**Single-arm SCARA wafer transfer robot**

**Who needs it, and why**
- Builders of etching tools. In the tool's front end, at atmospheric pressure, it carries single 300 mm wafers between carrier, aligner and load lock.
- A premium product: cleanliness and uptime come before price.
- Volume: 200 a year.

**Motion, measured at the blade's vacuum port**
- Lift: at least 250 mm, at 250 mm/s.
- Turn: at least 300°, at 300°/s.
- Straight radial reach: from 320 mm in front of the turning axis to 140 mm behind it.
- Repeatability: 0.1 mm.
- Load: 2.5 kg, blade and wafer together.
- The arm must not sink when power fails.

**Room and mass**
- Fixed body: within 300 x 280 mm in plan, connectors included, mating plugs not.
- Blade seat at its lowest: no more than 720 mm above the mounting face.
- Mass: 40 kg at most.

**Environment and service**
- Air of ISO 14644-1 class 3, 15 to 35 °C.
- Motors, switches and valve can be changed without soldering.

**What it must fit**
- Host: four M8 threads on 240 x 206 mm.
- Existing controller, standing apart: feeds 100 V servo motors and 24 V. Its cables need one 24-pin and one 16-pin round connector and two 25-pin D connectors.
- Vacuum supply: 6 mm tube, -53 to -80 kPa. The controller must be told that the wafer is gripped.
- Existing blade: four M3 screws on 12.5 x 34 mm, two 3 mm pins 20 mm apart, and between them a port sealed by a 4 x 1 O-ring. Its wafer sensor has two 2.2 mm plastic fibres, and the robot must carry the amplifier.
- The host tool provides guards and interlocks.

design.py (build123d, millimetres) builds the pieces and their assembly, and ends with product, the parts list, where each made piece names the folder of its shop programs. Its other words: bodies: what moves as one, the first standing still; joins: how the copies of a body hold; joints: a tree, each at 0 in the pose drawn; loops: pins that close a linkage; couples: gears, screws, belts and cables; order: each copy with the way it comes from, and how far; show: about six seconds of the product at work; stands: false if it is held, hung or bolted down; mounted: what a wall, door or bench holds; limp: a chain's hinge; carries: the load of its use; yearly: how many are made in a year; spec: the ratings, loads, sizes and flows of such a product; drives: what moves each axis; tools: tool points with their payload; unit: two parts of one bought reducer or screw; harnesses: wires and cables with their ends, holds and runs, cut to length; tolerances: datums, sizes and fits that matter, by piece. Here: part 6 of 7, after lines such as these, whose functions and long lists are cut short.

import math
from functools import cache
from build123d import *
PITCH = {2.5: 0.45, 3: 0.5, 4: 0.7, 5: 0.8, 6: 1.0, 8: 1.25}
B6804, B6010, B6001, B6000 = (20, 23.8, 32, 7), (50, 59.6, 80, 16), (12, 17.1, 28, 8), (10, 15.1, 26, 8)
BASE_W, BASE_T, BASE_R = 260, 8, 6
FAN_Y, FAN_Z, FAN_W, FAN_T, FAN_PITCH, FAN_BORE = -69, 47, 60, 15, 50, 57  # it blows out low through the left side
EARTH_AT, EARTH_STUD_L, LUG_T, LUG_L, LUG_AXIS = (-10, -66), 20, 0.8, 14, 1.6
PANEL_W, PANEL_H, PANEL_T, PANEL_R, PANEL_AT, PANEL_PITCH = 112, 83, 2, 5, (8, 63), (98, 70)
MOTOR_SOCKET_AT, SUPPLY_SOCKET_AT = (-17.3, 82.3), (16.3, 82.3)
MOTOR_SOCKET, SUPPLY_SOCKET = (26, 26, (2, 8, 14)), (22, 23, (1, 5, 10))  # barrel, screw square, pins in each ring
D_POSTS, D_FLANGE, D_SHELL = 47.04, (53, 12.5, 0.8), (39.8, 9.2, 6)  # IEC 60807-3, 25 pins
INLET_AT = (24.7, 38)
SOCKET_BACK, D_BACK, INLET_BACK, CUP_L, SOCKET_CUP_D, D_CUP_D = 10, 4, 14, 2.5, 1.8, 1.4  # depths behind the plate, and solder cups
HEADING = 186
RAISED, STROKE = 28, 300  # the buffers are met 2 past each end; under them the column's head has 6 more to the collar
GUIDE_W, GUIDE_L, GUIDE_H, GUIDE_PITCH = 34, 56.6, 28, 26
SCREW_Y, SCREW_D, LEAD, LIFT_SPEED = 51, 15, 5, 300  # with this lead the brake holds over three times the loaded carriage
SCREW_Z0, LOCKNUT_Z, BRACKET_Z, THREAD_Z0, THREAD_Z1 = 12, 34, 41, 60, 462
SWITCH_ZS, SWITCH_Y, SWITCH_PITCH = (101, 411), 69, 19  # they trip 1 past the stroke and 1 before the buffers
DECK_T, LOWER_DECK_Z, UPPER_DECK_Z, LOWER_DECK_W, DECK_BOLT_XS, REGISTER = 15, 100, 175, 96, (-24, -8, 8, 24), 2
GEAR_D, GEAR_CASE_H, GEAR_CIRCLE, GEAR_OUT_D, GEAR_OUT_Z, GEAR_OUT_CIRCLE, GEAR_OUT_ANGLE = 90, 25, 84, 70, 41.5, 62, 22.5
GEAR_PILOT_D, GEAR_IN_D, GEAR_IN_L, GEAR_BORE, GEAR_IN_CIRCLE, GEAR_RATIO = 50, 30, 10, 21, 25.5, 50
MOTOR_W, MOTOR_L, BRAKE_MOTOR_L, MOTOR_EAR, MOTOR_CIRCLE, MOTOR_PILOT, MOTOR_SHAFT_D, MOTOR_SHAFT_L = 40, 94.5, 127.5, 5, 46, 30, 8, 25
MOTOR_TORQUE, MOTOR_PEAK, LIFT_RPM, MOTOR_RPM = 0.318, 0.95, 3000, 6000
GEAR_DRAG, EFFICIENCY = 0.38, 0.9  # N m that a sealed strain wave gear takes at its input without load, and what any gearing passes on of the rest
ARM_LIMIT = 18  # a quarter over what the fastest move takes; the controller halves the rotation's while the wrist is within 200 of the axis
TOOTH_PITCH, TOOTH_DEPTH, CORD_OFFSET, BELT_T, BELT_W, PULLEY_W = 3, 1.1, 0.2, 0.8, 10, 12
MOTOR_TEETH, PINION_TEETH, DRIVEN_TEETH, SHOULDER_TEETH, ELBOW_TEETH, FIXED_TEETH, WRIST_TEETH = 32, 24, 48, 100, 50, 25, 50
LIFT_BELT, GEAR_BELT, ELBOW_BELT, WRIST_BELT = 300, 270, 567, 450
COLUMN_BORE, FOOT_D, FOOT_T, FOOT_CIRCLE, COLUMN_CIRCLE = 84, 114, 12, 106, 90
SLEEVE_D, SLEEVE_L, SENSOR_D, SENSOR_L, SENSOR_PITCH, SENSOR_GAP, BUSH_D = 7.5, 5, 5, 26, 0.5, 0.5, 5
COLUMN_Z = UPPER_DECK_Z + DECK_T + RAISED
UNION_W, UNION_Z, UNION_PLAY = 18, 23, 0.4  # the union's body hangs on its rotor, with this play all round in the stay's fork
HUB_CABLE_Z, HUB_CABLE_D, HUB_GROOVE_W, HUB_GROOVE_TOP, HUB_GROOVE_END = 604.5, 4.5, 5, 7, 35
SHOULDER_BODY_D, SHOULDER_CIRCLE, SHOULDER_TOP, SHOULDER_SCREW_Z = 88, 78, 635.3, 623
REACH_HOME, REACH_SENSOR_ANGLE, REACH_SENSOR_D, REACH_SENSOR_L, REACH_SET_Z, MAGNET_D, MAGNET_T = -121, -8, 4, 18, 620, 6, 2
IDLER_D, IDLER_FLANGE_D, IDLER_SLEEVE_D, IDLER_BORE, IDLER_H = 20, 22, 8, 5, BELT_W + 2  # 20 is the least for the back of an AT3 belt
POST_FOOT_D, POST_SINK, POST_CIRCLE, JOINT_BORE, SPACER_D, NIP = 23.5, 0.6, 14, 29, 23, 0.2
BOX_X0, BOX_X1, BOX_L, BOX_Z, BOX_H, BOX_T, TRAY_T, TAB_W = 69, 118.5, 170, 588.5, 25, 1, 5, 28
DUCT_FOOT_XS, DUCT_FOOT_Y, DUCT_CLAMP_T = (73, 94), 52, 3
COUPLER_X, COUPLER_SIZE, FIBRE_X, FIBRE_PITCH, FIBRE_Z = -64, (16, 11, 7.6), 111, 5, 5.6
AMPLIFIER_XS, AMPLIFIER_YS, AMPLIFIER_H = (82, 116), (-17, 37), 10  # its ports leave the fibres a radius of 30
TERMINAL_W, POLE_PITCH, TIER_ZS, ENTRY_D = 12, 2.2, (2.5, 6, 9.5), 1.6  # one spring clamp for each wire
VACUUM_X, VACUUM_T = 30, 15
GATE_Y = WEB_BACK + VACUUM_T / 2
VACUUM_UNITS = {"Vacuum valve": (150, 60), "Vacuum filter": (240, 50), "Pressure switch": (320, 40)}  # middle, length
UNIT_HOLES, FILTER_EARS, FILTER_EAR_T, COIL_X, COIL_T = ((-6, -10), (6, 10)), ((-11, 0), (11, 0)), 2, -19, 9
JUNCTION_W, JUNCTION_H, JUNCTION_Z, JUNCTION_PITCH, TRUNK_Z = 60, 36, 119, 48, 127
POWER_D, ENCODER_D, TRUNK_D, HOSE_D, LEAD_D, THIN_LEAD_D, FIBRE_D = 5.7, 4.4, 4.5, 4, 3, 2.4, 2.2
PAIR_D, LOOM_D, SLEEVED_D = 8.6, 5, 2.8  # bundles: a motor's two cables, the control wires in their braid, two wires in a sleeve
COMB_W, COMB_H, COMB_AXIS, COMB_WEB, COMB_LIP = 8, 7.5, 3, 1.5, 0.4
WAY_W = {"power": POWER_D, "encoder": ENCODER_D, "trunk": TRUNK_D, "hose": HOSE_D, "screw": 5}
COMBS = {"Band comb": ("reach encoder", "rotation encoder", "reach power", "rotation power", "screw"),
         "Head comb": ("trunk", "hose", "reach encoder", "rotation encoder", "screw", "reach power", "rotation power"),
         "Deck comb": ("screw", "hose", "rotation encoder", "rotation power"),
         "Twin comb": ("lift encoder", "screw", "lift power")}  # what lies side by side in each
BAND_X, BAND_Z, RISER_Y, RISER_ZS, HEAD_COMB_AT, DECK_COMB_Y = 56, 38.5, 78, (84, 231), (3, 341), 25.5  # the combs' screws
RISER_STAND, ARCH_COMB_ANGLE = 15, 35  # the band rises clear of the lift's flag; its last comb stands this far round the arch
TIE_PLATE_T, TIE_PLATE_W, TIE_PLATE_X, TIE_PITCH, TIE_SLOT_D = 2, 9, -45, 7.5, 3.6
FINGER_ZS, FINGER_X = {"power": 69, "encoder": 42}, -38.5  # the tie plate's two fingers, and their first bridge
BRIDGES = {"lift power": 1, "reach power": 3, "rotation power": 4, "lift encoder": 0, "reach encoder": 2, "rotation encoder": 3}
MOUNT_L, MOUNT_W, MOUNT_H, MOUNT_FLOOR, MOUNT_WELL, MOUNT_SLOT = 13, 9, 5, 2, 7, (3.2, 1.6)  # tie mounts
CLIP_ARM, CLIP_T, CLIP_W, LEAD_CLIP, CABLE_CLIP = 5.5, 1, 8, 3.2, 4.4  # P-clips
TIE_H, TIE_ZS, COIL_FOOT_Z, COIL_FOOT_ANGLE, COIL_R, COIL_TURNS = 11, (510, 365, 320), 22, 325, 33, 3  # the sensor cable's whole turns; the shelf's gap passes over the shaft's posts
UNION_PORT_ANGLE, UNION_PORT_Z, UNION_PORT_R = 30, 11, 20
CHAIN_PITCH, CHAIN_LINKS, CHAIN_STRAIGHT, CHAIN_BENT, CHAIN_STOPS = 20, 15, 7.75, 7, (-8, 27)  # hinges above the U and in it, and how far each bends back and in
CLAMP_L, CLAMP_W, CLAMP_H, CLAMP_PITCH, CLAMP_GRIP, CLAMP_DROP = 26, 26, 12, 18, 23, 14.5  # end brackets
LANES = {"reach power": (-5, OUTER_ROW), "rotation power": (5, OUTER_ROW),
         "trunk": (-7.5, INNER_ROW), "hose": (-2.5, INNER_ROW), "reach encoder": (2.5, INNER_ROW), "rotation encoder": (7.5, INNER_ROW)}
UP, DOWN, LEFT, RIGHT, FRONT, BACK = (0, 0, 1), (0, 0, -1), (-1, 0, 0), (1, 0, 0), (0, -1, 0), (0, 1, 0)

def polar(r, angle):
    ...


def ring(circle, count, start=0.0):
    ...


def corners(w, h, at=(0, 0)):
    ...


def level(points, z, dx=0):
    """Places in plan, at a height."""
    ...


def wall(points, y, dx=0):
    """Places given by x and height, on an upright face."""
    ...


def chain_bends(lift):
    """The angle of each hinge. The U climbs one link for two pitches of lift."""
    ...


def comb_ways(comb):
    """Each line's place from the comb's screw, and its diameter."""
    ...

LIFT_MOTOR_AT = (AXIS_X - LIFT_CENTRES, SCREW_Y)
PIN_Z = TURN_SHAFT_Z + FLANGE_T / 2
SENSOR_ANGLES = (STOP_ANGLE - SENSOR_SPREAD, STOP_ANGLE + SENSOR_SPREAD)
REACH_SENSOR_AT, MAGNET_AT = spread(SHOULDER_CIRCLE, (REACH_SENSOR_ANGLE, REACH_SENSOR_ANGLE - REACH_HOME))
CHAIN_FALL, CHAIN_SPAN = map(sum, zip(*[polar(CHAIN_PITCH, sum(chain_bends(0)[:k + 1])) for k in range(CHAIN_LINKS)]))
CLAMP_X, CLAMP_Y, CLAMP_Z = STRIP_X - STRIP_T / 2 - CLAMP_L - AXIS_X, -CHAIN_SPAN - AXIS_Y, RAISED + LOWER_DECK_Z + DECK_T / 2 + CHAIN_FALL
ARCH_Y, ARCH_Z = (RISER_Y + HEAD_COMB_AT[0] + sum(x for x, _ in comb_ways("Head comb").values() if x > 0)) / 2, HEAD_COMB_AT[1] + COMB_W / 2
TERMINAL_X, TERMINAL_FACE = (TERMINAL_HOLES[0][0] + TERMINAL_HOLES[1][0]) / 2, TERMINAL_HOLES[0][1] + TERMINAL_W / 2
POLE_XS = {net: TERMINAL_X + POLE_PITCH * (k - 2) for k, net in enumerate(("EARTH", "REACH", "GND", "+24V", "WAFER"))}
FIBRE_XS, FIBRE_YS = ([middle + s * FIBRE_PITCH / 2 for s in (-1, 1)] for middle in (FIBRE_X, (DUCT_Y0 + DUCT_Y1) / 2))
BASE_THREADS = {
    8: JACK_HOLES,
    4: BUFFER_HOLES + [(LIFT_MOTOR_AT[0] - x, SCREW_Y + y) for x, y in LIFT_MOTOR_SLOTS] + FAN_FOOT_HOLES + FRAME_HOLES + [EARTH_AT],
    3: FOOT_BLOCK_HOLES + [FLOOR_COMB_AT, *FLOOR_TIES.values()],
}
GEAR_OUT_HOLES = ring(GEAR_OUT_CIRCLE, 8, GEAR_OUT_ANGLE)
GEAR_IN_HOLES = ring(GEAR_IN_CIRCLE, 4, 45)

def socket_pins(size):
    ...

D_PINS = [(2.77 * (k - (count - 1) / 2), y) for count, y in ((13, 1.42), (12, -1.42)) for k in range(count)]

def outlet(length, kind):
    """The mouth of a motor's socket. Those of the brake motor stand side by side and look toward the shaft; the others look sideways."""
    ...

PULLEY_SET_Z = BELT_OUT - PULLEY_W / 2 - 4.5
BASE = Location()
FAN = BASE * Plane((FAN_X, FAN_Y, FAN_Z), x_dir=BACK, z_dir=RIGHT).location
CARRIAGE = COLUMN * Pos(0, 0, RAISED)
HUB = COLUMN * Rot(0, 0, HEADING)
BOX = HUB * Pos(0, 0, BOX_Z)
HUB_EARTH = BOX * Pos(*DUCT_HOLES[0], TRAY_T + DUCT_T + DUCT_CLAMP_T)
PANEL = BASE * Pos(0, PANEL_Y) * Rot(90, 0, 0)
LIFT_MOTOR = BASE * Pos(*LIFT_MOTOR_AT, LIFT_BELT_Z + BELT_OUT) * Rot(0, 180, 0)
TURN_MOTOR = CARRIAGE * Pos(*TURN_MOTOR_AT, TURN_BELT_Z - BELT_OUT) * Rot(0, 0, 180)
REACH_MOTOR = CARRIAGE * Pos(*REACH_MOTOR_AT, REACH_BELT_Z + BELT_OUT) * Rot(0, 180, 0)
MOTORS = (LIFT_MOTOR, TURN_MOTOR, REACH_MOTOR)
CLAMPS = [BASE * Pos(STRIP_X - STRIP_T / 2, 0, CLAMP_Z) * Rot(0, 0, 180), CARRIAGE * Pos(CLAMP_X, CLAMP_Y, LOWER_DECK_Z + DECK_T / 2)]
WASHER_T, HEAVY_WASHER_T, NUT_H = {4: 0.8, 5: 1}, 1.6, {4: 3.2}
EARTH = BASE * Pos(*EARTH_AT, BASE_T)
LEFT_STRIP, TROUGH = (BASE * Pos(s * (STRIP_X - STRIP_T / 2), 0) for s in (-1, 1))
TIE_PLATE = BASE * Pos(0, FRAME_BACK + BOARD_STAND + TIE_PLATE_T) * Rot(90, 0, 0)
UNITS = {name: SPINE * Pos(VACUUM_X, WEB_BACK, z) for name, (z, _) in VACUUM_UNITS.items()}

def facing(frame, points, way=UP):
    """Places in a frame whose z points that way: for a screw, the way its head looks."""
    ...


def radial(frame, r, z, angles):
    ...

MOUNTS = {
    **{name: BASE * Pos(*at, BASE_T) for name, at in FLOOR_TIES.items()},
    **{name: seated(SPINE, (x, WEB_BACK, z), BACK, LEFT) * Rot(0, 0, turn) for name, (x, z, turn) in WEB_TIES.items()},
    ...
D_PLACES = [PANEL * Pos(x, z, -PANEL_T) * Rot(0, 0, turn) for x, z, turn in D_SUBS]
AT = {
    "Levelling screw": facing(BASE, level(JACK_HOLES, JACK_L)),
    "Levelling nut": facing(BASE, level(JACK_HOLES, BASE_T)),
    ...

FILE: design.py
# ---------------------------------------------------------------- wiring

# The controller stands apart. Through the motor connector its three servo drives feed the lift motor with up to 100 V, 1.6 A, the rotation and reach motors with 2.7 A each, and earth.
# The level D connector carries their three encoders (5 V, 0.1 A each). The supply connector brings 24 V, 0.6 A to the interface board and its fuse of 1 A, which has a lead each
# to brake (6 W), valve (1 W), fan (2 W), pressure switch and both lift switches. The trunk runs on through the chain to the junction board, which has a lead each
# to both rotation switches and the hub's terminal block, for reach switch and fibre amplifier; nothing above the carriage carries more than 24 V. The upright D connector takes the seven
# signals back and brings the commands for brake and valve. Each motor's cable has its own earth core; those of rotation and reach earth the carriage, through faces that are
# masked from anodising, and the junction board passes that earth on to the hub. The covers are bonded to the base by the bare threads of connector frame and strips.
# All six screens of the motors' cables lie on the tie plate; each encoder's also goes through to a pin at both ends, as a sleeved drain wire.
# The fuses of motors and supply, the stop button, guards and interlocks belong to the controller and the host tool.

POWER_CORES = {"U": "red", "V": "white", "W": "black", "PE": "green-yellow"}
ENCODER_CORES = {"5V": "red", "0V": "black", "DATA+": "blue", "DATA-": "white", "SCREEN": "grey"}
MOTOR_CASES = {"lift": ("Lift motor case-1", LIFT_MOTOR, BRAKE_MOTOR_L), "rotation": ("Servo motor case-1", TURN_MOTOR, MOTOR_L), "reach": ("Servo motor case-2", REACH_MOTOR, MOTOR_L)}
MOTOR_LINES = {"lift power": ((16, 17, 18, 6), 1.6), "reach power": ((14, 15, 4, 5), 2.7), "rotation power": ((11, 12, 13, 3), 2.7),
               "lift encoder": ((1, 14, 2, 15, 3), 0.1), "reach encoder": ((4, 17, 5, 18, 6), 0.1), "rotation encoder": ((7, 20, 8, 21, 9), 0.1)}  # pins on the connector plate, and amps
EARTH_PIN, SUPPLY_PINS = 7, {"INLET": 2, "GND": 3}
SIGNAL_PINS = {"VALVE_ON": 9, "LOWER_OUT": 21, "VACUUM_OUT": 10, "LEFT_OUT": 22, "RIGHT_OUT": 11, "REACH_OUT": 23, "WAFER_OUT": 12, "UPPER_OUT": 24, "COM": 13, "BRAKE_ON": 25}
SIGNAL_COLOURS = "brown", "red", "orange", "yellow", "green", "blue", "violet", "grey", "black", "white"
SIGNAL_AMPS, JACKET_OVER = 0.005, {"power": 4, "encoder": 5}  # a motor cable's jacket ends this far above its tie


def point(frame, x=0.0, y=0.0, z=0.0):
    return [round(c, 4) for c in (frame * Pos(x, y, z)).position]


def heading(frame, way):
    return [round(c, 6) for c in (frame * Pos(*way)).position - frame.position]


def socket(on, by, place, **more):
    """An end that comes out along the place's z."""
    return {"on": on, "by": by, "at": point(place), "out": heading(place, UP), "row": heading(place, RIGHT), **more}


def lead(on, frame, at, way):
    return socket(on, "lead", facing(frame, [at], way)[0], pitch=1)


def fitting(on, frame, at, way):
    return socket(on, "fitting", facing(frame, [at], way)[0])


def port(name, end):
    return fitting(f"{name}-1", UNITS[name], (0, VACUUM_T / 2, end * VACUUM_UNITS[name][1] / 2), (0, 0, end))


def contacts(on, by, frame, pins, way, **more):
    """Single wire ends, each at its own place."""
    middle = [sum(c) / len(pins) for c in zip(*pins.values())]
    return socket(on, by, facing(frame, [middle], way)[0], pins={str(pin): point(frame, *at) for pin, at in pins.items()}, **more)


def round_cups(on, size, at, pins):
    return contacts(on, "solder", PANEL * Pos(*at), {pin: (*socket_pins(size)[pin - 1], -SOCKET_BACK - CUP_L) for pin in pins}, DOWN)


def d_cups(k, pins):
    return contacts(f"D connector-{k}", "solder", D_PLACES[k - 1], {pin: (*D_PINS[pin - 1], -D_BACK - CUP_L) for pin in pins}, DOWN)


def poles(tier, *nets, **more):
    return contacts("Terminal block-1", "spring", BOX, {net: (POLE_XS[net], TERMINAL_FACE, TRAY_T + TIER_ZS[tier]) for net in nets}, BACK, **more)


def header(board, ref, **more):
    return {"board": f"{board} board-1", "ref": ref, **more}


def hold(copy, place, along=BACK, kind="by"):
    return {kind: copy, "at": point(place), "along": heading(place, along)}


def tied(name, d):
    return hold(f"Tie mount-{list(MOUNTS).index(name) + 1}", MOUNTS[name] * Pos(0, 0, MOUNT_H + d / 2), kind="tie")


def finger(line, z, d):
    return TIE_PLATE * Pos(FINGER_X + TIE_PITCH * BRIDGES[line], z, -d / 2)


def combed(comb, k, line):
    return hold(f"{comb}-{k}", AT[comb][k - 1] * Pos(comb_ways(comb)[line][0], 0, COMB_AXIS))


def clipped(clip, k):
    r = (LEAD_CLIP if clip == "Lead clip" else CABLE_CLIP) / 2
    return hold(f"{clip}-{k}", AT[clip][k - 1] * Pos(CLIP_ARM + r, 0, CLIP_T + r))


def posted(k):
    return hold(f"Tie post-{k}", AT["Tie post"][k - 1] * Pos(0, 0, TIE_H), RIGHT)


def chain_holds(line):
    x, row = LANES[line]
    return {f"{line} head": combed("Head comb", 1, line),
            f"{line} fixed": hold("Fixed chain bracket-1", CLAMPS[0] * Pos(CLAMP_L / 2 - x, -row), DOWN),
            f"{line} moving": hold("Moving chain bracket-1", CLAMPS[1] * Pos(CLAMP_L / 2 + x, -row), DOWN)}


def chain_runs(line, lead_in, lead_out, *onward):
    """From the head comb across into its lane, loose through the chain, and up out of the moving bracket."""
    x, row = LANES[line]
    length = round(CHAIN_LINKS * CHAIN_PITCH + 2 * CLAMP_DROP + math.pi * row)
    bight, above = point(CLAMPS[1], CLAMP_L / 2 + x, CHAIN_SPAN / 2, -CLAMP_DROP - CHAIN_PITCH - CHAIN_SPAN / 2), point(CLAMPS[1], CLAMP_L / 2 + x, -row, CLAMP_H / 2 + 2)
    return [[f"{line} head", lead_in, f"{line} fixed"], {"via": [f"{line} fixed", length, bight, f"{line} moving"], "chain": True}, [f"{line} moving", lead_out, above, *onward]]


def band_run(line, drop, corner, rise, shoulder):
    """From the tie plate along the front and the right side, up beside the backbone, and in an arch behind the guard."""
    r = RISER_Y - comb_ways("Band comb")[line][0] - ARCH_Y
    arch = round(COMB_W + r * math.radians(180 - ARCH_COMB_ANGLE))
    stops = [stop for k, length in enumerate((drop, corner, rise, RISER_ZS[1] - RISER_ZS[0], shoulder), 1) for stop in (length, f"{line} {k}")]
    return [f"{line} tie", *stops, arch, point(TROUGH, -1, ARCH_Y, ARCH_Z + r), f"{line} head"]

def motor_ends(line):
    (axis, kind), (pins, _) = line.split(), MOTOR_LINES[line]
    case, motor, length = MOTOR_CASES[axis]
    cups, plug = (round_cups("Motor connector-1", MOTOR_SOCKET, MOTOR_SOCKET_AT, pins), "Micro-Fit 2x2") if kind == "power" else (d_cups(1, pins), "CLIK-Mate 5")
    return {f"{line} cups": cups, f"{line} jacket": {"by": "strip", "at": point(finger(line, FINGER_ZS[kind] + JACKET_OVER[kind], WAY_W[kind])), "along": DOWN},
            f"{line} plug": socket(case, plug, motor * outlet(length, kind))}


def motor_cores(line):
    """Net, pin on the connector plate, pin on the motor, colour and amps."""
    (axis, kind), (pins, amps) = line.split(), MOTOR_LINES[line]
    cores = POWER_CORES if kind == "power" else ENCODER_CORES
    return [(f"{axis.upper()}_{net}", pin, str(k + 1), colour, amps * (net not in ("PE", "SCREEN"))) for k, (pin, (net, colour)) in enumerate(zip(pins, cores.items()))]


def cable(kind, d, start, end, cores=()):
    return {"kind": kind, "d": d, "from": start, "to": end, **({"cores": cores} if cores else {})}


def hose(start, end):
    return cable("PU hose 4x2.5", HOSE_D, start, end)


def switch_lead(start, end, signal, amps, d=LEAD_D, pins="123"):
    """The three cores of IEC 60947-5-2."""
    return cable("3x0.08 PUR cable", d, start, end, [["+24V", "1", pins[0], "brown", amps], [signal, "2", pins[1], "black", SIGNAL_AMPS], ["GND", "3", pins[2], "blue", amps]])


def coil():
    """The sensor cable's turns, from the lowest post on the rotation shaft down to the one in the column."""
    sweep, top, foot = 360 * COIL_TURNS + (HEADING - COIL_FOOT_ANGLE) % 360, TIE_ZS[-1], COLUMN_Z + COIL_FOOT_Z
    return [point(HUB, *polar(COIL_R, -angle), top + (foot - top) * angle / sweep) for angle in range(30, sweep - 15, 30)]


BAND, LIFT_LINES, TURN_LINES = COMBS["Band comb"][:-1], ("lift power", "lift encoder"), ("rotation power", "rotation encoder")
MOTOR_CABLES = {"power": ("4x0.34 screened PUR chain cable 300 V", "0.34 mm2"), "encoder": ("2x2x0.14 screened twisted pair PUR chain cable", "0.14 mm2")}
TRUNK_CORES = [[net, str(k), str(k), colour, amps] for k, (net, colour, amps) in enumerate((
    ("+24V", "brown", 0.08), ("WAFER", "white", SIGNAL_AMPS), ("REACH", "black", SIGNAL_AMPS), ("RIGHT", "grey", SIGNAL_AMPS), ("LEFT", "pink", SIGNAL_AMPS), ("GND", "blue", 0.08)), 1)]
BY_LENGTH = "each lead is clipped so that it reaches only its own header"
HARNESSES = [
    {"name": "Motors", "after": "Plate screw-1",
     "ends": {**{name: end for line in MOTOR_LINES for name, end in motor_ends(line).items()},
              "earth cup": round_cups("Motor connector-1", MOTOR_SOCKET, MOTOR_SOCKET_AT, [EARTH_PIN]),
              "earth stud": {"on": "Earth stud-1", "drawn": "Earth lug-1", "by": "ring M4", "at": point(EARTH, 0, -LUG_L, NUT_H[4] + LUG_AXIS), "out": FRONT}},
     "holds": {**{f"{line} tie": hold("Tie plate-1", finger(line, FINGER_ZS[line.split()[1]], WAY_W[line.split()[1]]), FRONT, "tie") for line in MOTOR_LINES},
               **{f"{line} {k}": combed("Band comb", k, line) for line in BAND for k in range(1, 6)},
               **{name: at for line in BAND for name, at in chain_holds(line).items()},
               **{f"{line} {k}": combed("Twin comb", k, line) for line in LIFT_LINES for k in (1, 2)},
               **{f"{line} deck": combed("Deck comb", 1, line) for line in TURN_LINES},
               "saddle": tied("saddle", PAIR_D), "upper deck": tied("upper deck", PAIR_D)},
     "runs": [*[[f"{line} cups", stripped, f"{line} jacket", JACKET_OVER[line.split()[1]], f"{line} tie"] for line, stripped in zip(MOTOR_LINES, (19, 20, 17, 24, 19, 20))],
              ["earth cup", 95, (-21, -88, 70), (-14, -90, 25), "earth stud"],
              ["lift power tie", 82, "lift power 1", 120, (-62, -10, 13), "lift power 2", 77, "lift power plug"],
              ["lift encoder tie", 62, "lift encoder 1", 100, (-68, -20, 13), "lift encoder 2", 102, "lift encoder plug"],
              band_run("rotation power", 88, 116, 119, 135.5), band_run("reach power", 98, 116, 130, 139.5), band_run("rotation encoder", 90, 116, 139, 143), band_run("reach encoder", 98, 116, 148, 146.5),
              *chain_runs("rotation power", 78, 150, point(CARRIAGE, 57, -2, 152), "rotation power deck", 93, "saddle", 49, "rotation power plug"),
              *chain_runs("rotation encoder", 76, 131, point(CARRIAGE, 58, -2, 145), "rotation encoder deck", 93, "saddle", 54, "rotation encoder plug"),
              *chain_runs("reach power", 78, 108, "upper deck", 57, "reach power plug"),
              *chain_runs("reach encoder", 76, 107, "upper deck", 59, "reach encoder plug")],
     # Between jacket and cups, a cable's own cores
     "wires": [*[[net, f"{line} cups.{pin}", f"{line} jacket.{k}", f"{MOTOR_CABLES[line.split()[1]][1]} {colour}", amps] for line in MOTOR_LINES for net, pin, k, colour, amps in motor_cores(line)],
               ["PE", f"earth cup.{EARTH_PIN}", "earth stud.1", "0.75 mm2 green-yellow"]],
     "cables": [cable(MOTOR_CABLES[line.split()[1]][0], WAY_W[line.split()[1]], f"{line} jacket", f"{line} plug", [[net, k, k, colour, amps] for net, _, k, colour, amps in motor_cores(line)]) for line in MOTOR_LINES]},
    {"name": "Control", "after": "Plate screw-1",
     "ends": {"supply cups": round_cups("Supply connector-1", SUPPLY_SOCKET, SUPPLY_SOCKET_AT, SUPPLY_PINS.values()), "signal cups": d_cups(2, SIGNAL_PINS.values()),
              "supply": header("Interface", "J1", out=DOWN, mm2=0.22, amps=2), "signals": header("Interface", "J2")},  # a JST ZE contact takes AWG28 to AWG24
     "holds": {name: tied(name, LOOM_D) for name in ("frame", "loom front", "loom rear", "loom low", "loom high")},
     "runs": [{"via": ["supply cups", 55, "frame"], "cover": "twisted"}, ["signal cups", 28, "frame"],
              {"via": ["frame", 78, (59, -83, 42), "loom front", 60, "loom rear", 136, (64, 38, 13), (80, 54, 14), (80, 80, 32), (71, GATE_Y, 46), "loom low", 126, "loom high"], "cover": "braid"},
              ["loom high", 45, "signals"], {"via": ["loom high", 52, "supply"], "cover": "twisted"}],
     "wires": [*[[net, f"supply cups.{pin}", f"supply.{k}", f"AWG24 PTFE {colour}", 0.6] for k, ((net, pin), colour) in enumerate(zip(SUPPLY_PINS.items(), ("red", "black")), 1)],
               *[[net, f"signal cups.{pin}", f"signals.{k}", f"AWG26 {colour}", 0.02] for k, ((net, pin), colour) in enumerate(zip(SIGNAL_PINS.items(), SIGNAL_COLOURS), 1)]]},
    {"name": "Fan", "after": "Strip foot screw-1",
     "ends": {"motor": lead("Exhaust fan-1", FAN, (FAN_W / 2, 18, FAN_T / 2), RIGHT), "plug": header("Interface", "J5")},
     "holds": {name: tied(name, SLEEVED_D) for name in ("fan low", "fan high", "rib", "fan")},
     "runs": [{"via": ["motor", 55, "fan low", 85, "fan high", 118, (-72, 60, 178), "rib", 100, (-39, GATE_Y + 2, 104), "fan"], "cover": "sleeve"}, ["fan", 39, "plug"]],
     "wires": [["+24V", "motor.1", "plug.1", "AWG26 red", 0.09], ["GND", "motor.2", "plug.2", "AWG26 black", 0.09]]},
    {"name": "Brake", "after": "Valve screw-1",
     "ends": {"coil": lead("Lift motor case-1", BASE, (LIFT_MOTOR_AT[0], SCREW_Y + MOTOR_W / 2, SWITCH_ZS[0]), BACK), "plug": header("Interface", "J3", keyed=BY_LENGTH)},
     "holds": {"brake": tied("brake", SLEEVED_D)},
     "runs": [{"via": ["coil", 88, (-39, GATE_Y - 2, 102), "brake"], "cover": "sleeve"}, {"via": ["brake", 60, "plug"], "cover": "twisted"}],
     "wires": [["+24V", "coil.1", "plug.1", "AWG24 PTFE yellow", 0.25], ["BRAKE", "coil.2", "plug.2", "AWG24 PTFE yellow", 0.25]]},
    {"name": "Valve", "after": "Valve screw-1",
     "ends": {"coil": lead("Vacuum valve-1", UNITS["Vacuum valve"], (COIL_X, VACUUM_T + COIL_T / 2, 10), UP), "plug": header("Interface", "J4", keyed=BY_LENGTH)},
     "runs": [{"via": ["coil", 37, "plug"], "cover": "twisted"}],
     "wires": [["+24V", "coil.1", "plug.1", "AWG24 red", 0.05], ["VALVE", "coil.2", "plug.2", "AWG24 black", 0.05]]},
    {"name": "Pressure switch", "after": "Valve screw-1",
     "ends": {"switch": lead("Pressure switch-1", UNITS["Pressure switch"], (-14, 16, 3), LEFT), "plug": header("Interface", "J8", keyed=BY_LENGTH)},
     "runs": [["switch", 30, "plug"]],
     "wires": [["+24V", "switch.1", "plug.1", "AWG26 brown", 0.04], ["VACUUM", "switch.2", "plug.2", "AWG26 black", SIGNAL_AMPS], ["GND", "switch.3", "plug.3", "AWG26 blue", 0.04]]},
    {"name": "Lower switch", "after": "Valve screw-1",
     "ends": {"switch": lead("Lift limit switch-1", AT["Lift limit switch"][0], (6, 4, 0), BACK), "plug": header("Interface", "J6", keyed=BY_LENGTH)},
     "holds": {"clip": clipped("Lead clip", 1)},
     "runs": [["switch", 100, (71, GATE_Y, SWITCH_ZS[0]), "clip", 60, "plug"]],
     "cables": [switch_lead("switch", "plug", "LOWER", 0.04)]},
    {"name": "Upper switch", "after": "Valve screw-1",
     "ends": {"switch": lead("Lift limit switch-2", AT["Lift limit switch"][1], (6, 4, 0), BACK), "plug": header("Interface", "J7", keyed=BY_LENGTH)},
     "holds": {"high clip": clipped("Lead clip", 2), "low clip": clipped("Lead clip", 3)},
     "runs": [["switch", 74, (71, GATE_Y, SWITCH_ZS[1]), "high clip", 83, "low clip", 45, "plug"]],
     "cables": [switch_lead("switch", "plug", "UPPER", 0.04)]},
    {"name": "Trunk", "after": "Plate screw-1",
     "ends": {"interface": header("Interface", "J9"), "junction": header("Junction", "J1"),
              "jacket": {"by": "strip", "at": point(CARRIAGE, CLAMP_X - 5, CLAMP_Y - 7, TRUNK_Z + 2), "along": (-1, -1, 0.6), "body": "carriage"}},
     "holds": {**{name: tied(name, TRUNK_D) for name in ("trunk low", "trunk high")}, "gate": clipped("Cable clip", 2), **chain_holds("trunk")},
     "runs": [["interface", 44, "trunk low", 123, "trunk high", 66, "gate", 150, (92, 6, 420), "trunk head"], *chain_runs("trunk", 80, 28, "jacket", 18, "junction")],
     "wires": [[net, f"jacket.{k}", f"junction.{k}", f"0.14 mm2 {colour}", amps] for net, k, _, colour, amps in TRUNK_CORES],  # its own cores
     "cables": [cable("6x0.14 PUR chain cable", TRUNK_D, "interface", "jacket", TRUNK_CORES)]},
    {"name": "Rotation switches", "after": "Board screw-5",
     "ends": {**{side: lead(f"Proximity switch-{k}", AT["Proximity switch"][k - 1], (0, 0, SENSOR_L), UP) for k, side in enumerate(("right", "left"), 1)},
              **{f"{side} plug": header("Junction", ref, keyed="a marker sleeve on each lead names its header") for side, ref in (("left", "J2"), ("right", "J3"))}},
     "holds": {"join": {"at": point(CARRIAGE, -42, -49, UPPER_DECK_Z + DECK_T), "along": (1, -0.5, 0)}, "clip": clipped("Cable clip", 3)},
     "runs": [["right", 96, point(CARRIAGE, -78, -5, 196), "join", 14, "clip", 64, "right plug"], ["left", 58, "join"], ["clip", 62, "left plug"]],
     "cables": [switch_lead(side, f"{side} plug", side.upper(), 0.012, THIN_LEAD_D) for side in ("left", "right")]},
    {"name": "Sensor cable", "after": "Tie post-3",
     "ends": {"plug": header("Junction", "J4", fitted_in_place=True, after="Board screw-5"), "block": poles(2, *POLE_XS, after="Hub screw-1")},
     "holds": {**{f"post {k}": posted(k) for k in range(1, 6)}, "bush": hold("Cable bush-1", AT["Cable bush"][0] * Pos(0, 0, -2.5), UP), "clip": clipped("Lead clip", 4)},
     "runs": [["block", 72, point(HUB, 79, -22, HUB_CABLE_Z), "post 5", 149, *[point(HUB, x, 0, z) for x, z in ((60, HUB_CABLE_Z), (30, HUB_CABLE_Z), (17, 592), (17, 565))],
               "post 1", TIE_ZS[0] - TIE_ZS[1], "post 2", 48, "post 3",
               760, *coil(), "post 4", 34, "bush", 35, "clip", 45, "plug"]],
     "cables": [cable("5x0.08 PUR robot cable", LEAD_D, "plug", "block",
                      [[net, str(k), net, colour, amps] for k, (net, colour, amps) in enumerate((
                          ("+24V", "brown", 0.06), ("WAFER", "white", SIGNAL_AMPS), ("REACH", "black", SIGNAL_AMPS), ("GND", "blue", 0.06), ("EARTH", "green-yellow", 0)), 1)])]},
    {"name": "Reach switch", "after": "Shoulder screw-1",
     "ends": {"switch": lead("Reach switch-1", HUB, (*REACH_SENSOR_AT, SHOULDER_TOP - REACH_SENSOR_L), DOWN), "block": poles(1, "+24V", "REACH", "GND")},
     "runs": [["switch", 110, *[point(HUB, x, REACH_SENSOR_AT[1], HUB_CABLE_Z) for x in (52, 63)], point(HUB, 76, -24, 601), "block"]],
     "cables": [switch_lead("switch", "block", "REACH", 0.012, THIN_LEAD_D, ("+24V", "REACH", "GND"))]},
    {"name": "Wafer sensor", "after": "Fibre coupler-1",
     "ends": {"amplifier": lead("Fibre amplifier-1", BOX, (FIBRE_X, AMPLIFIER_YS[0], TRAY_T + TIER_ZS[0]), FRONT), "block": poles(0, "+24V", "WAFER", "GND"),
              **{f"port {k}": fitting("Fibre amplifier-1", BOX, (x, AMPLIFIER_YS[1], TRAY_T + FIBRE_Z), BACK) for k, x in enumerate(FIBRE_XS, 1)},
              **{f"coupler {k}": fitting("Fibre coupler-1", BOX, (COUPLER_X, y, TRAY_T + FIBRE_Z), RIGHT) for k, y in enumerate(FIBRE_YS, 1)}},
     "holds": {f"tape {k}": {**hold("tape", BOX * Pos(DUCT_FOOT_XS[0] + 1, y, TRAY_T + FIBRE_Z), LEFT), "on": "Duct clamp-1"} for k, y in enumerate(FIBRE_YS, 1)},
     "runs": [["amplifier", 44, "block"], ["port 1", 57, "tape 1"], ["port 2", 64, "tape 2"],
              *[{"via": [f"tape {k}", DUCT_FOOT_XS[0] + 1 - COUPLER_X, f"coupler {k}"], "in": "Cable duct-1"} for k in (1, 2)]],
     "cables": [switch_lead("amplifier", "block", "WAFER", 0.05, pins=("+24V", "WAFER", "GND")), *[cable("black plastic fibre", FIBRE_D, f"port {k}", f"coupler {k}") for k in (1, 2)]]},
    {"name": "Hub earth", "after": "Terminal screw-1",
     "ends": {"block": poles(0, "EARTH"), "lug": {"on": "Duct screw-1", "drawn": "Hub earth lug-1", "by": "ring M3", "at": point(HUB_EARTH, 0, -LUG_L, LUG_AXIS), "out": heading(HUB, FRONT)}},
     "runs": [{"via": ["block", 109, *[point(BOX, x, y, TRAY_T + 1.5) for x, y in ((94, -42), (78, -24), (78, 20))], "lug"], "dressed": True}],
     "wires": [["EARTH", "block.EARTH", "lug.1", "0.5 mm2 green-yellow"]]},
    {"name": "Vacuum", "after": "Plate screw-1",
     "ends": {"inlet": fitting("Vacuum inlet fitting-1", PANEL, (*INLET_AT, -INLET_BACK), DOWN),
              **{f"{name.split()[1]} {side}": port(name, end) for name in VACUUM_UNITS for side, end in (("in", -1), ("out", 1))},
              "union": socket("Rotary union body-1", "fitting", radial(CARRIAGE, UNION_PORT_R, UNION_Z + UNION_PORT_Z, [UNION_PORT_ANGLE])[0])},
     "holds": {**{name: tied(name, HOSE_D) for name in ("hose front", "hose rear", "hose high")}, "gate": clipped("Cable clip", 1), **chain_holds("hose"), "deck": combed("Deck comb", 1, "hose")},
     "runs": [["inlet", 115, "hose front", 74, "hose rear", 134, (81, 88, 32), (71, GATE_Y, 62), "valve in"], ["valve out", 35, "filter in"], ["filter out", 35, "switch in"],
              ["switch out", 50, "hose high", 92, (71, GATE_Y, 426), "gate", 135, (92, 8, 410), "hose head"], *chain_runs("hose", 78, 120, point(CARRIAGE, 53, -5, 142), "deck", 91, "union")],
     "cables": [hose("inlet", "valve in"), hose("valve out", "filter in"), hose("filter out", "switch in"), hose("switch out", "union")]},
]


# ---------------------------------------------------------------- product

ALUMINIUM, ALUMINIUM_SHEET, STAINLESS = ("aluminium 6061-T6", "aluminium"), ("aluminium 5052-H32", "aluminium"), ("stainless steel 304", "stainless steel")
SERVO = "AC servo motor 200 W 100 V, 0.32 N m at 6000 rpm, frame 40, with encoder"
BRAKE_SERVO = "AC servo motor 100 W 100 V, 0.32 N m at 3000 rpm, 6000 rpm at most, frame 40, with encoder and 24 V brake 0.32 N m"
REDUCER = "hollow-shaft strain wave reducer size 20, ratio 50, with crossed roller bearing"
BALL_SCREW = "ball screw 15 x 5 with flanged nut, ends machined"
CROSSED_ROLLERS = "crossed roller bearing 40 x 65 x 10, sealed and preloaded"
GUIDE = "profile rail guide size 15, 480 long, with two blocks"
UNION = "rotary union for vacuum, M10 x 1, push-in 4"
IDLER = f"flanged idler roller {IDLER_D} on ball bearings, for a belt {BELT_W} wide, bore {IDLER_BORE}"
CHAIN = "cleanroom cable chain 20 x 13 with shelf, to open, pitch 20, radius 43"
MOTOR_RECEPTACLE, SUPPLY_RECEPTACLE = "circular connector, shell 25, 24 pins with solder cups, 250 V 5 A", "circular connector, shell 21, 16 pins with solder cups, 5 A"
D_PLUG = "D-sub connector, 25 pins with solder cups, male"
BULKHEAD = "push-in bulkhead union M14 x 1, for 6 and 4 mm tube"
TUBE = {"bought": "polyurethane tube 4 x 2.5", "material": "rubber PU", "finish": "#3c78d8 plastic", "grams": 1, "tube": 4}


def made(folder, stock):
    return {"folder": folder, "material": stock[0], "finish": stock[1]}


def stainless(name):
    return {"bought": name, "material": "stainless steel 304", "finish": "stainless steel"}


def hardened(name):
    return {**stainless(name), "material": "stainless steel 420"}


def unit(name, material, finish, grams, tapped=()):
    return {"bought": name, "material": material, "finish": finish, "grams": grams, **({"threads": tapped} if tapped else {})}


def belt(width, length):
    return unit(f"polyurethane timing belt AT3, 3 mm pitch, {width} wide, {length} long", "rubber PU", "#d8d2b8 rubber", round(width * length * 0.0023))


def threads(points, way, d, depth, pitch=None, male=False):
    return [{"male": male, "d": d, "pitch": pitch or PITCH[d], "from": p, "to": tuple(Vector(p) + Vector(way) * depth)} for p in points]


def flanged_pulley(teeth, grams):
    return unit(f"flanged timing pulley AT3, {teeth} teeth, bore {MOTOR_SHAFT_D}", *ALUMINIUM, grams, threads([(9, 0, PULLEY_SET_Z)], LEFT, 4, 5))


def fits(*seats, axis=(0, 0), in_line=None):
    """Round faces: diameter as drawn, height, band, and x if off the piece's axis. in_line: the zone that holds the others to the first."""
    features = [{"at": (axis[0] + sum(x), axis[1] + d / 2, z), "size": band, "ra": 0.8} for d, z, band, *x in seats]
    if in_line:
        return {"general": "ISO 2768-mK", "datums": [features[0]["at"]], "features": features[:1] + [{**feature, "position": in_line} for feature in features[1:]]}
    return {"general": "ISO 2768-mK", "features": features}


def with_depth(entry, face, floor):
    """Adds the depth of an O-ring's seat, from the face that is clamped."""
    return {**entry, "datums": [face], "features": [*entry["features"], {"at": floor, "place": 0.05, "ra": 0.8}]}


def ground_to(length):
    """A spacer's two faces."""
    r = (B6804[0] + SPACER_D) / 4
    return {"general": "ISO 2768-mK", "datums": [(0, r, 0)], "features": [{"at": (0, r, length), "place": 0.005, "ra": 0.4}]}


def every(*pieces):
    return [f"{piece}-{k + 1}" for piece in pieces for k in range(len(AT.get(piece, [piece])))]


def some(piece, first, last=None):
    return [f"{piece}-{k}" for k in range(first, (last or first) + 1)]


def put(copies, way=UP, travel=40):
    return {"put": [copies] if isinstance(copies, str) else copies, "from": way, "travel": travel}


def led(copy, *path):
    return {"put": [copy], "path": path}


def fit(piece, first=1, last=None, travel=20):
    """Steps that bring copies in along their own axes, those of one direction together."""
    steps = {}
    for k in range(first, (last or len(AT[piece])) + 1):
        steps.setdefault(tuple(heading(AT[piece][k - 1], UP)), []).append(f"{piece}-{k}")
    return [put(copies, way, travel) for way, copies in steps.items()]


def bearing(name, k=1):
    return [f"{name} bearing inner ring-{k}", f"{name} bearing outer ring-{k}"]


def built_aside(name, first, steps, way, travel):
    return [{"group": name, "steps": [{"put": first}, *steps]}, put(f"@{name}", way, travel)]


def threaded(copy):
    """A belt is laid round its pulleys and a tube is bowed onto its barbs"""
    return {"put": [copy], "in_place": "threaded"}


def motor_steps(name, k, bracket, motor, pulley, way):
    out = heading(MOTORS[k - 1], UP)
    return built_aside(name, [bracket], [put(motor, [-c for c in out], 30), *fit("Motor screw", 2 * k - 1, 2 * k), put(pulley, out, 30), *fit("Pulley set screw", k, k, 10)], way, 80)


def gear_steps(k):
    return [put([f"Gear {part}-{k}" for part in ("case", "output", "input")], DOWN), *fit("Gear case screw", 8 * k - 7, 8 * k, 40),
            put(f"Gear pulley-{k}", DOWN), *fit("Gear pulley screw", 4 * k - 3, 4 * k)]


def idler_steps(joint, slide, screw, shim, nut):
    steps = [step for k in (1, 2) for step in built_aside(f"{joint.lower()} slide {k}", [f"{slide}-{k}"], [put(f"{joint} idler stud-{k}", DOWN, 25)], UP, 40)]
    return [*steps, *fit(screw), *fit(shim), put(every(f"{joint} idler sleeve", f"{joint} idler roller")), *fit(nut)]


def barb_steps(k):
    return fit("Barb gasket", k, k, 10) + fit("Barb", k, k, 10)


def mount_steps(*names):
    numbers = [list(MOUNTS).index(name) + 1 for name in names]
    return [step for piece in ("Tie mount", "Tie mount screw") for step in fit(piece, min(numbers), max(numbers))]


def hinge(name, on, moves, frame, limits=None):
    return {"name": name, "type": "hinge", "on": on, "moves": moves, "at": point(frame), "axis": UP, **({"range": limits} if limits else {})}


def drive(joint, motor, ratio, speed, share=1.0, drag=0.0, most=math.inf, brake=False):
    """The motor's ratings at the joint at full speed. share: what is left of its torque at that speed; drag: what the gearing takes of it without load; most: the servo drive's limit."""
    rated, peak = (int((torque * share - drag) * ratio * EFFICIENCY) for torque in (MOTOR_TORQUE, MOTOR_PEAK))
    return {"joint": joint, "by": motor, "rated": rated, "peak": min(most, peak), "speed": speed, "brake": brake}


def travel(lift, rotation, seconds):
    """Lift and rotation, each from and to, in one smooth move, with the cable chain rolling on link by link."""
    (start, end), steps, before = lift, [], 0
    passed = [z for z in range(round(2 * CHAIN_PITCH * (CHAIN_STRAIGHT % 1)), STROKE, 2 * CHAIN_PITCH) if min(lift) < z < max(lift)]
    for z in [*sorted(passed, reverse=end < start), end]:
        share = (z - start) / (end - start)
        time = seconds * math.acos(1 - 2 * share) / math.pi
        bends = [(name, round(now - drawn, 3)) for name, now, drawn in zip(CHAIN_BODIES, chain_bends(z), chain_bends(0))]
        move = {"lift": z, "rotation": round(rotation[0] + share * (rotation[1] - rotation[0]), 1), **dict(bends[2:])}  # the two top links sway freely
        steps.append({"move": move, "seconds": round(time - before, 2), "steady": bool(passed)})
        before = time
    return steps


BELT_RATIO, PINION_RATIO = DRIVEN_TEETH / MOTOR_TEETH, DRIVEN_TEETH / PINION_TEETH
ARM_GEARING = {"ratio": PINION_RATIO * GEAR_RATIO, "speed": 6 * MOTOR_RPM / PINION_RATIO / GEAR_RATIO, "drag": GEAR_DRAG / PINION_RATIO, "most": ARM_LIMIT}
LIFT_SERVO, TURN_SERVO, REACH_SERVO = every("Lift motor case", "Lift motor shaft"), ["Servo motor case-1", "Servo motor shaft-1"], ["Servo motor case-2", "Servo motor shaft-2"]
CHAIN_BODIES = [f"chain link {k + 1}" for k in range(CHAIN_LINKS)]
IDLERS = [(f"{joint.lower()} idler {k}", link, f"{joint} idler roller-{k}", AT[f"{joint} idler roller"][k - 1]) for joint, link in (("Elbow", "upper arm"), ("Wrist", "forearm")) for k in (1, 2)]

product = {
    "name": "SCARA wafer transfer clean robot",
    "yearly": 200,
    "pieces": {
        "Base plate": {**made("base_plate", STAINLESS), "threads": [t for m, holes in BASE_THREADS.items() for t in threads(level(holes, 0), UP, m, BASE_T)]},
        "Levelling screw": stainless("ISO4026 M8x25"),
        "Levelling nut": stainless("ISO4032 M8"),
        "Backbone": made("backbone", ALUMINIUM),
        "Backbone dowel": stainless("ISO2338 5x12"),
        "Backbone screw": stainless("ISO4762 M5x16"),
        "Cover strip": made("cover_strip", ALUMINIUM),
        "Strip foot screw": stainless("ISO4762 M4x12"),
        "Strip pin": stainless("ISO2338 4x12"),
        "Top plate": made("top_plate", ALUMINIUM),
        "Foot block": made("foot_block", STAINLESS),
        "Foot block screw": stainless("ISO4762 M3x16"),
        "Head block": made("head_block", ALUMINIUM),
        "Block screw": stainless("ISO4762 M3x20"),
        "Front cover": made("front_cover", STAINLESS),
        "Rear cover": made("rear_cover", STAINLESS),
        "Cover screw": stainless("ISO7045 M4x8"),
        "Rating plate": made("rating_plate", ALUMINIUM_SHEET),
        "Connector frame": made("connector_frame", ALUMINIUM),
        "Frame screw": stainless("ISO4762 M4x20"),
        "Connector plate": made("connector_plate", STAINLESS),
        "Plate screw": stainless("ISO7045 M3x8"),
        "Motor connector": unit(MOTOR_RECEPTACLE, "zinc", "chrome", 30, threads(level(corners(MOTOR_SOCKET[1], MOTOR_SOCKET[1]), -PANEL_T), DOWN, 2.5, 2.5)),
        "Motor connector insert": unit(MOTOR_RECEPTACLE, "PBT-GF30 V0", "#17493f plastic", 2),
        "Supply connector": unit(SUPPLY_RECEPTACLE, "zinc", "chrome", 22, threads(level(corners(SUPPLY_SOCKET[1], SUPPLY_SOCKET[1]), -PANEL_T), DOWN, 2.5, 2.5)),
        "Supply connector insert": unit(SUPPLY_RECEPTACLE, "PBT-GF30 V0", "#17493f plastic", 2),
        "Connector screw": stainless("ISO10642 M2.5x5"),
        "D connector": unit(D_PLUG, "steel DC01", "chrome", 12, threads(level(ring(D_POSTS, 2), 0), DOWN, 3, 3)),
        "D connector insert": unit(D_PLUG, "PBT-GF30 V0", "black plastic", 1),
        "Jack post": unit("D connector jack post M3 x 5", "brass C360", "chrome", 1, threads([(0, 0, 0)], DOWN, 3, 5, male=True)),
        "Vacuum inlet fitting": unit(BULKHEAD, "brass C360", "chrome", 25, threads([(0, 0, 0)], DOWN, 14, 14, 1, male=True)),
        "Release ring": unit(BULKHEAD, "acetal (POM)", "#2846d2 plastic", 1),
        "Inlet nut": unit("bulkhead nut M14 x 1", "brass C360", "chrome", 3, threads([(0, 0, 0)], UP, 14, 4, 1)),
        "Fan bracket": made("fan_bracket", STAINLESS),
        "Fan bracket screw": stainless("ISO4762 M4x8"),
        "Exhaust fan": unit("fan 60 x 15, 24 V 2 W", "PBT-GF30 V0", "black plastic", 40),
        "Fan washer": stainless("ISO7089 M4"),
        "Fan screw": stainless("ISO7380 M4x18"),
        "Throat ring": made("throat_ring", ALUMINIUM),
        "Throat screw": stainless("ISO10642 M3x10"),
        "Collar": made("collar", ("PVC", "#8b959b plastic")),
        "Collar washer": stainless("ISO7089 M5"),
        "Collar screw": stainless("ISO4762 M5x25"),
        "Guide rail": unit(GUIDE, "bearing steel 100Cr6", "steel", 700),
        "Guide block": unit(GUIDE, "bearing steel 100Cr6", "steel", 180, threads(wall(corners(GUIDE_PITCH, GUIDE_PITCH), -GUIDE_H), BACK, 4, 5)),
        "Rail screw": stainless("ISO4762 M4x20"),
        "Guide screw": stainless("ISO4762 M4x16"),
        "Buffer": unit("urethane buffer 12 x 17, Shore A 90, with M4 stud", "rubber PU", "#c89b3c rubber", 5, threads([(0, 0, 0)], DOWN, 4, 5, male=True)),
        "Ball screw": unit(BALL_SCREW, "bearing steel 100Cr6", "steel", 600, threads([(0, 0, LOCKNUT_Z - 2)], UP, 12, 10, 1, male=True)),
        "Ball nut": unit(BALL_SCREW, "bearing steel 100Cr6", "steel", 330),
        "Screw bracket": made("screw_bracket", ALUMINIUM),
        "Bearing cap": made("bearing_cap", STAINLESS),
        "Cap screw": stainless("ISO4762 M3x10"),
        "Bracket screw": stainless("ISO4762 M5x30"),
        "Screw bearing inner ring": {"bought": "BEARING 6001"},
        "Screw bearing outer ring": {"bought": "BEARING 6001"},
        "Screw spacer": made("screw_spacer", STAINLESS),
        "Locknut": stainless("ISO4035 M12x1"),  # with this fine pitch it is sold as DIN 439
        "Screw pulley": made("screw_pulley", ALUMINIUM),
        "Screw steady": made("screw_steady", ALUMINIUM),
        "Steady bearing inner ring": {"bought": "BEARING 6000"},
        "Steady bearing outer ring": {"bought": "BEARING 6000"},
        "Lift motor bracket": made("lift_motor_bracket", ALUMINIUM),
        "Lift motor case": unit(BRAKE_SERVO, "aluminium A380", "black paint", 680),
        "Lift motor shaft": unit(BRAKE_SERVO, "steel C45", "steel", 21),

        "Lift belt": belt(BELT_W, LIFT_BELT),
        "Lift limit switch": unit("slotted photo switch 24 V, 5 mm slot", "PBT-GF30", "black plastic", 3),
        "Switch screw": stainless("ISO4762 M3x8"),
        "Saddle": made("saddle", ALUMINIUM),
        "Nut bracket": made("nut_bracket", ALUMINIUM),
        "Nut flange screw": stainless("ISO4762 M5x20"),
        "Nut bracket screw": stainless("ISO4762 M5x20"),
        "Upper deck": made("upper_deck", ALUMINIUM),
        "Lower deck": made("lower_deck", ALUMINIUM),
        "Deck screw": stainless("ISO4762 M5x20"),
        "Deck dowel": stainless("ISO2338 4x12"),
        "Lift flag": made("lift_flag", STAINLESS),
        "Flag screw": stainless("ISO10642 M2.5x8"),
        "Motor bracket": made("motor_bracket", ALUMINIUM),
        "Servo motor case": unit(SERVO, "aluminium A380", "black paint", 480),
        "Servo motor shaft": unit(SERVO, "steel C45", "steel", 21),
        "Motor screw": stainless("ISO4762 M4x10"),
        "Motor pulley": flanged_pulley(MOTOR_TEETH, 28),
        "Rotation motor pulley": flanged_pulley(PINION_TEETH, 17),
        "Reach motor pulley": flanged_pulley(PINION_TEETH, 17),
        "Pulley set screw": stainless("ISO4026 M4x5"),
        "Tension washer": unit("heavy washer DIN 7349 M4", "stainless steel 304", "stainless steel", 1.2),
        "Lift tension screw": stainless("ISO4017 M4x35"),
        "Tension screw": stainless("ISO4762 M4x25"),
        "Gear case": unit(REDUCER, "alloy steel 42CrMo4", "steel", 600),
        "Gear output": unit(REDUCER, "alloy steel 42CrMo4", "steel", 600, threads(level(GEAR_OUT_HOLES, GEAR_OUT_Z), DOWN, 3, 7)),
        "Gear input": unit(REDUCER, "alloy steel 42CrMo4", "steel", 180, threads(level(GEAR_IN_HOLES, -GEAR_IN_L), UP, 2.5, 6)),
        "Gear pulley": made("gear_pulley", ALUMINIUM),
        "Gear case screw": stainless("ISO4762 M3x35"),
        "Gear pulley screw": stainless("ISO4762 M2.5x8"),
        "Gear output screw": stainless("ISO4762 M3x12"),
        "Rotation belt": belt(BELT_W, GEAR_BELT),
        "Reach belt": belt(BELT_W, GEAR_BELT),
        "Union stay": made("union_stay", STAINLESS),
        "Stay screw": stainless("ISO4762 M3x8"),
        "Rotary union body": unit(UNION, "aluminium 6061-T6", "aluminium", 18),
        "Rotary union rotor": unit(UNION, "stainless steel 304", "stainless steel", 12, threads([(0, 0, 0)], UP, 10, 7, 1, male=True)),
        "Union gasket": unit("sealing washer M10", "PA6", "white plastic", 0.1),
        "Proximity switch": unit("inductive proximity switch M5 x 0.5, range 1.5, 24 V", "stainless steel 303", "stainless steel", 4, threads([(0, 0, 0)], UP, 5, 22, 0.5, male=True)),
        "Switch nut": stainless("ISO4035 M5x0.5"),  # the thin nut that comes with the switch
        "Column": {**made("column", ALUMINIUM),
                   "threads": [t for a in SENSOR_ANGLES for t in threads([(*polar(COLUMN_BORE / 2, a), PIN_Z - COLUMN_Z)], (*polar(1, a), 0), 5, (FOOT_D - COLUMN_BORE - 1) / 2, 0.5)]},
        "Cable shelf": made("cable_shelf", ("acetal (POM)", "white plastic")),
        "Cable bush": unit("cable grommet bush 5 x 3", "rubber EPDM", "black rubber", 0.2),
        "Column foot screw": stainless("ISO7380 M4x18"),  # low heads, clear of the top plate while the upper buffers give
        "Rotation stop screw": {"bought": "ISO4762 M5x20", "material": "alloy steel 42CrMo4", "finish": "steel"},  # class 12.9, for the drive's peak torque
        "Stop sleeve": unit("urethane sleeve 7.5 x 4.7 x 5", "rubber PU", "#c89b3c rubber", 0.2),
        "Column head": made("column_head", ALUMINIUM),
        "Clamp ring": made("clamp_ring", ALUMINIUM),
        "Column head screw": stainless("ISO10642 M3x30"),
        "Rotation bearing inner ring": {"bought": "BEARING 6010"},
        "Rotation bearing outer ring": {"bought": "BEARING 6010"},
        "Fixed chain bracket": unit(f"end bracket with pins and strain relief, for {CHAIN}", "PA6-GF30", "black plastic", 9),
        "Chain link": unit(f"link of {CHAIN}", "PA6-GF30", "black plastic", 3),
        "Moving chain bracket": unit(f"end bracket with eyes and strain relief, for {CHAIN}", "PA6-GF30", "black plastic", 9),
        "Clamp screw": stainless("ISO4762 M3x30"),
        "Interface board": made("interface_board", ("FR4", "green plastic")),
        "Board spacer": unit("spacer 6 x 3.2 x 5", "brass C360", "chrome", 1),
        "Board screw": stainless("ISO4762 M3x12"),
        "Vacuum valve": unit("three-way solenoid valve for vacuum, 24 V 1 W, push-in 4", "PBT-GF30", "light grey plastic", 35),
        "Vacuum filter": unit("in-line vacuum filter 10 um, push-in 4", "PC", "clear", 8),
        "Pressure switch": unit("in-line vacuum pressure switch 24 V, 0 to -100 kPa, push-in 4", "PBT-GF30", "light grey plastic", 12),
        "Valve screw": stainless("ISO4762 M3x20"),
        "Filter screw": stainless("ISO4762 M3x8"),
        "Earth stud": stainless("ISO4026 M4x20"),
        "Earth nut": stainless("ISO4032 M4"),
        "Earth lug": unit("crimp ring terminal M4, 1 mm2", "copper", "chrome", 0.6),
        "Earth washer": unit("toothed lock washer DIN 6797 A M4", "stainless spring steel 301", "stainless steel", 0.2),
        "Loop guide": made("loop_guide", STAINLESS),
        "Loop guide screw": stainless("ISO4762 M3x8"),
        "Cable guard": made("cable_guard", STAINLESS),
        "Guard spacer": unit("spacer 6 x 3.2 x 6", "brass C360", "chrome", 1),
        "Guard screw": stainless("ISO7380 M3x12"),
        "Tie plate spacer": unit("spacer 6 x 3.2 x 5", "brass C360", "chrome", 1),
        "Clip spacer": unit("spacer 8 x 3.2 x 15", "brass C360", "chrome", 5),
        "Tie plate": made("tie_plate", STAINLESS),
        "Tie plate screw": stainless("ISO4762 M3x12"),
        **{comb: made(comb.lower().replace(" ", "_"), ("acetal (POM)", "white plastic")) for comb in (*COMBS, "Comb seat")},
        "Comb screw": stainless("ISO10642 M3x12"),
        "Frame comb screw": stainless("ISO10642 M3x20"),
        "Riser screw": stainless("ISO10642 M3x30"),
        "Gate clip screw": stainless("ISO4762 M3x25"),
        "Tie mount": unit("cable tie mount 13 x 9, for an M3 screw", "PA6", "white plastic", 0.4),
        "Tie mount screw": stainless("ISO10642 M3x8"),
        "Lead clip": unit(f"nylon P-clip {LEAD_CLIP}", "PA6", "white plastic", 0.3),
        "Cable clip": unit(f"nylon P-clip {CABLE_CLIP}", "PA6", "white plastic", 0.4),
        "Clip screw": stainless("ISO4762 M3x8"),
        "Tie post": unit("stand-off cable tie with M3 stud", "PA6", "#e6dcaa plastic", 0.2, threads([(0, 0, 0)], DOWN, 3, 4, male=True)),
        "Junction board": made("junction_board", ("FR4", "green plastic")),
        "Rotation shaft": made("rotation_shaft", STAINLESS),
        "Flag pin": hardened("ISO8734 4x16"),  # magnetic, for the proximity switches; it also meets the stop
        "Hub drum": made("hub_drum", ALUMINIUM),
        "Hub plate": made("hub_plate", ALUMINIUM),
        "Drum screw": stainless("ISO10642 M3x25"),
        "Hub screw": stainless("ISO4762 M3x12"),
        "Shoulder pulley": made("shoulder_pulley", ALUMINIUM),
        "Shoulder screw": stainless("ISO4762 M4x20"),
        "Reach switch": unit("Hall-effect proximity switch, smooth barrel 4 x 18, 24 V", "stainless steel 303", "stainless steel", 2),
        "Switch set screw": stainless("ISO4026 M3x4"),
        "Sensor tray": made("sensor_tray", ALUMINIUM),
        "Tab screw": stainless("ISO10642 M3x10"),
        "Sensor cover": made("sensor_cover", ALUMINIUM_SHEET),
        "Box screw": stainless("ISO7045 M2.5x6"),
        "Cable duct": made("cable_duct", ALUMINIUM_SHEET),
        "Duct clamp": made("duct_clamp", STAINLESS),
        "Hub earth lug": unit("crimp ring terminal M3, 1 mm2", "copper", "chrome", 0.5),
        "Duct screw": stainless("ISO4762 M3x8"),
        "Fibre amplifier": unit("fibre-optic sensor amplifier 24 V 1 W", "PC", "black plastic", 20),
        "Fibre coupler": unit("twin coupler for 2.2 mm plastic fibres, adhesive base", "PC", "black plastic", 1.5),
        "Amplifier screw": stainless("ISO4762 M3x14"),
        "Terminal block": unit("spring terminal block, five poles with three clamps each, 0.08 to 0.5 mm2", "PA6", "green plastic", 4),
        "Terminal screw": stainless("ISO4762 M3x8"),
        "Reach shaft": made("reach_shaft", STAINLESS),
        "Shoulder spindle": made("shoulder_spindle", STAINLESS),
        "Shoulder bearing inner ring": unit(CROSSED_ROLLERS, "bearing steel 100Cr6", "steel", 68),
        "Shoulder bearing outer ring": unit(CROSSED_ROLLERS, "bearing steel 100Cr6", "steel", 87),
        "Spindle ring": made("spindle_ring", STAINLESS),
        "Spindle ring screw": stainless("ISO4762 M3x10"),
        "Reach stop pin": hardened("ISO8734 4x12"),
        "Reach stop sleeve": unit("urethane sleeve 8 x 3.7 x 3.5", "rubber PU", "#c89b3c rubber", 0.2),
        "Reach hub": made("reach_hub", STAINLESS),
        "Hub jaw": made("hub_jaw", STAINLESS),
        "Jaw screw": stainless("ISO4762 M5x25"),
        "Arm bearing inner ring": {"bought": "BEARING 6804"},
        "Arm bearing outer ring": {"bought": "BEARING 6804"},
        "Yoke": made("yoke", ALUMINIUM),
        "Reach magnet": unit("disc magnet 6 x 2, nickel-plated", "magnet NdFeB", "chrome", 0.4),
        "Yoke leg screw": stainless("ISO4762 M4x20"),
        "Yoke flange screw": stainless("ISO10642 M4x10"),
        "Yoke O-ring": {"bought": "ORING 9x1.5", "material": "rubber FKM"},
        "Upper arm floor": made("upper_arm_floor", ALUMINIUM),
        "Upper arm shell": made("upper_arm_shell", ALUMINIUM),
        "Upper shell screw": stainless("ISO10642 M3x12"),
        "Shoulder shell screw": stainless("ISO4762 M3x20"),
        "Upper arm lid": made("upper_arm_lid", ALUMINIUM_SHEET),
        "Lid screw": stainless("ISO10642 M2.5x6"),
        "Skirt ring": made("skirt_ring", ALUMINIUM),
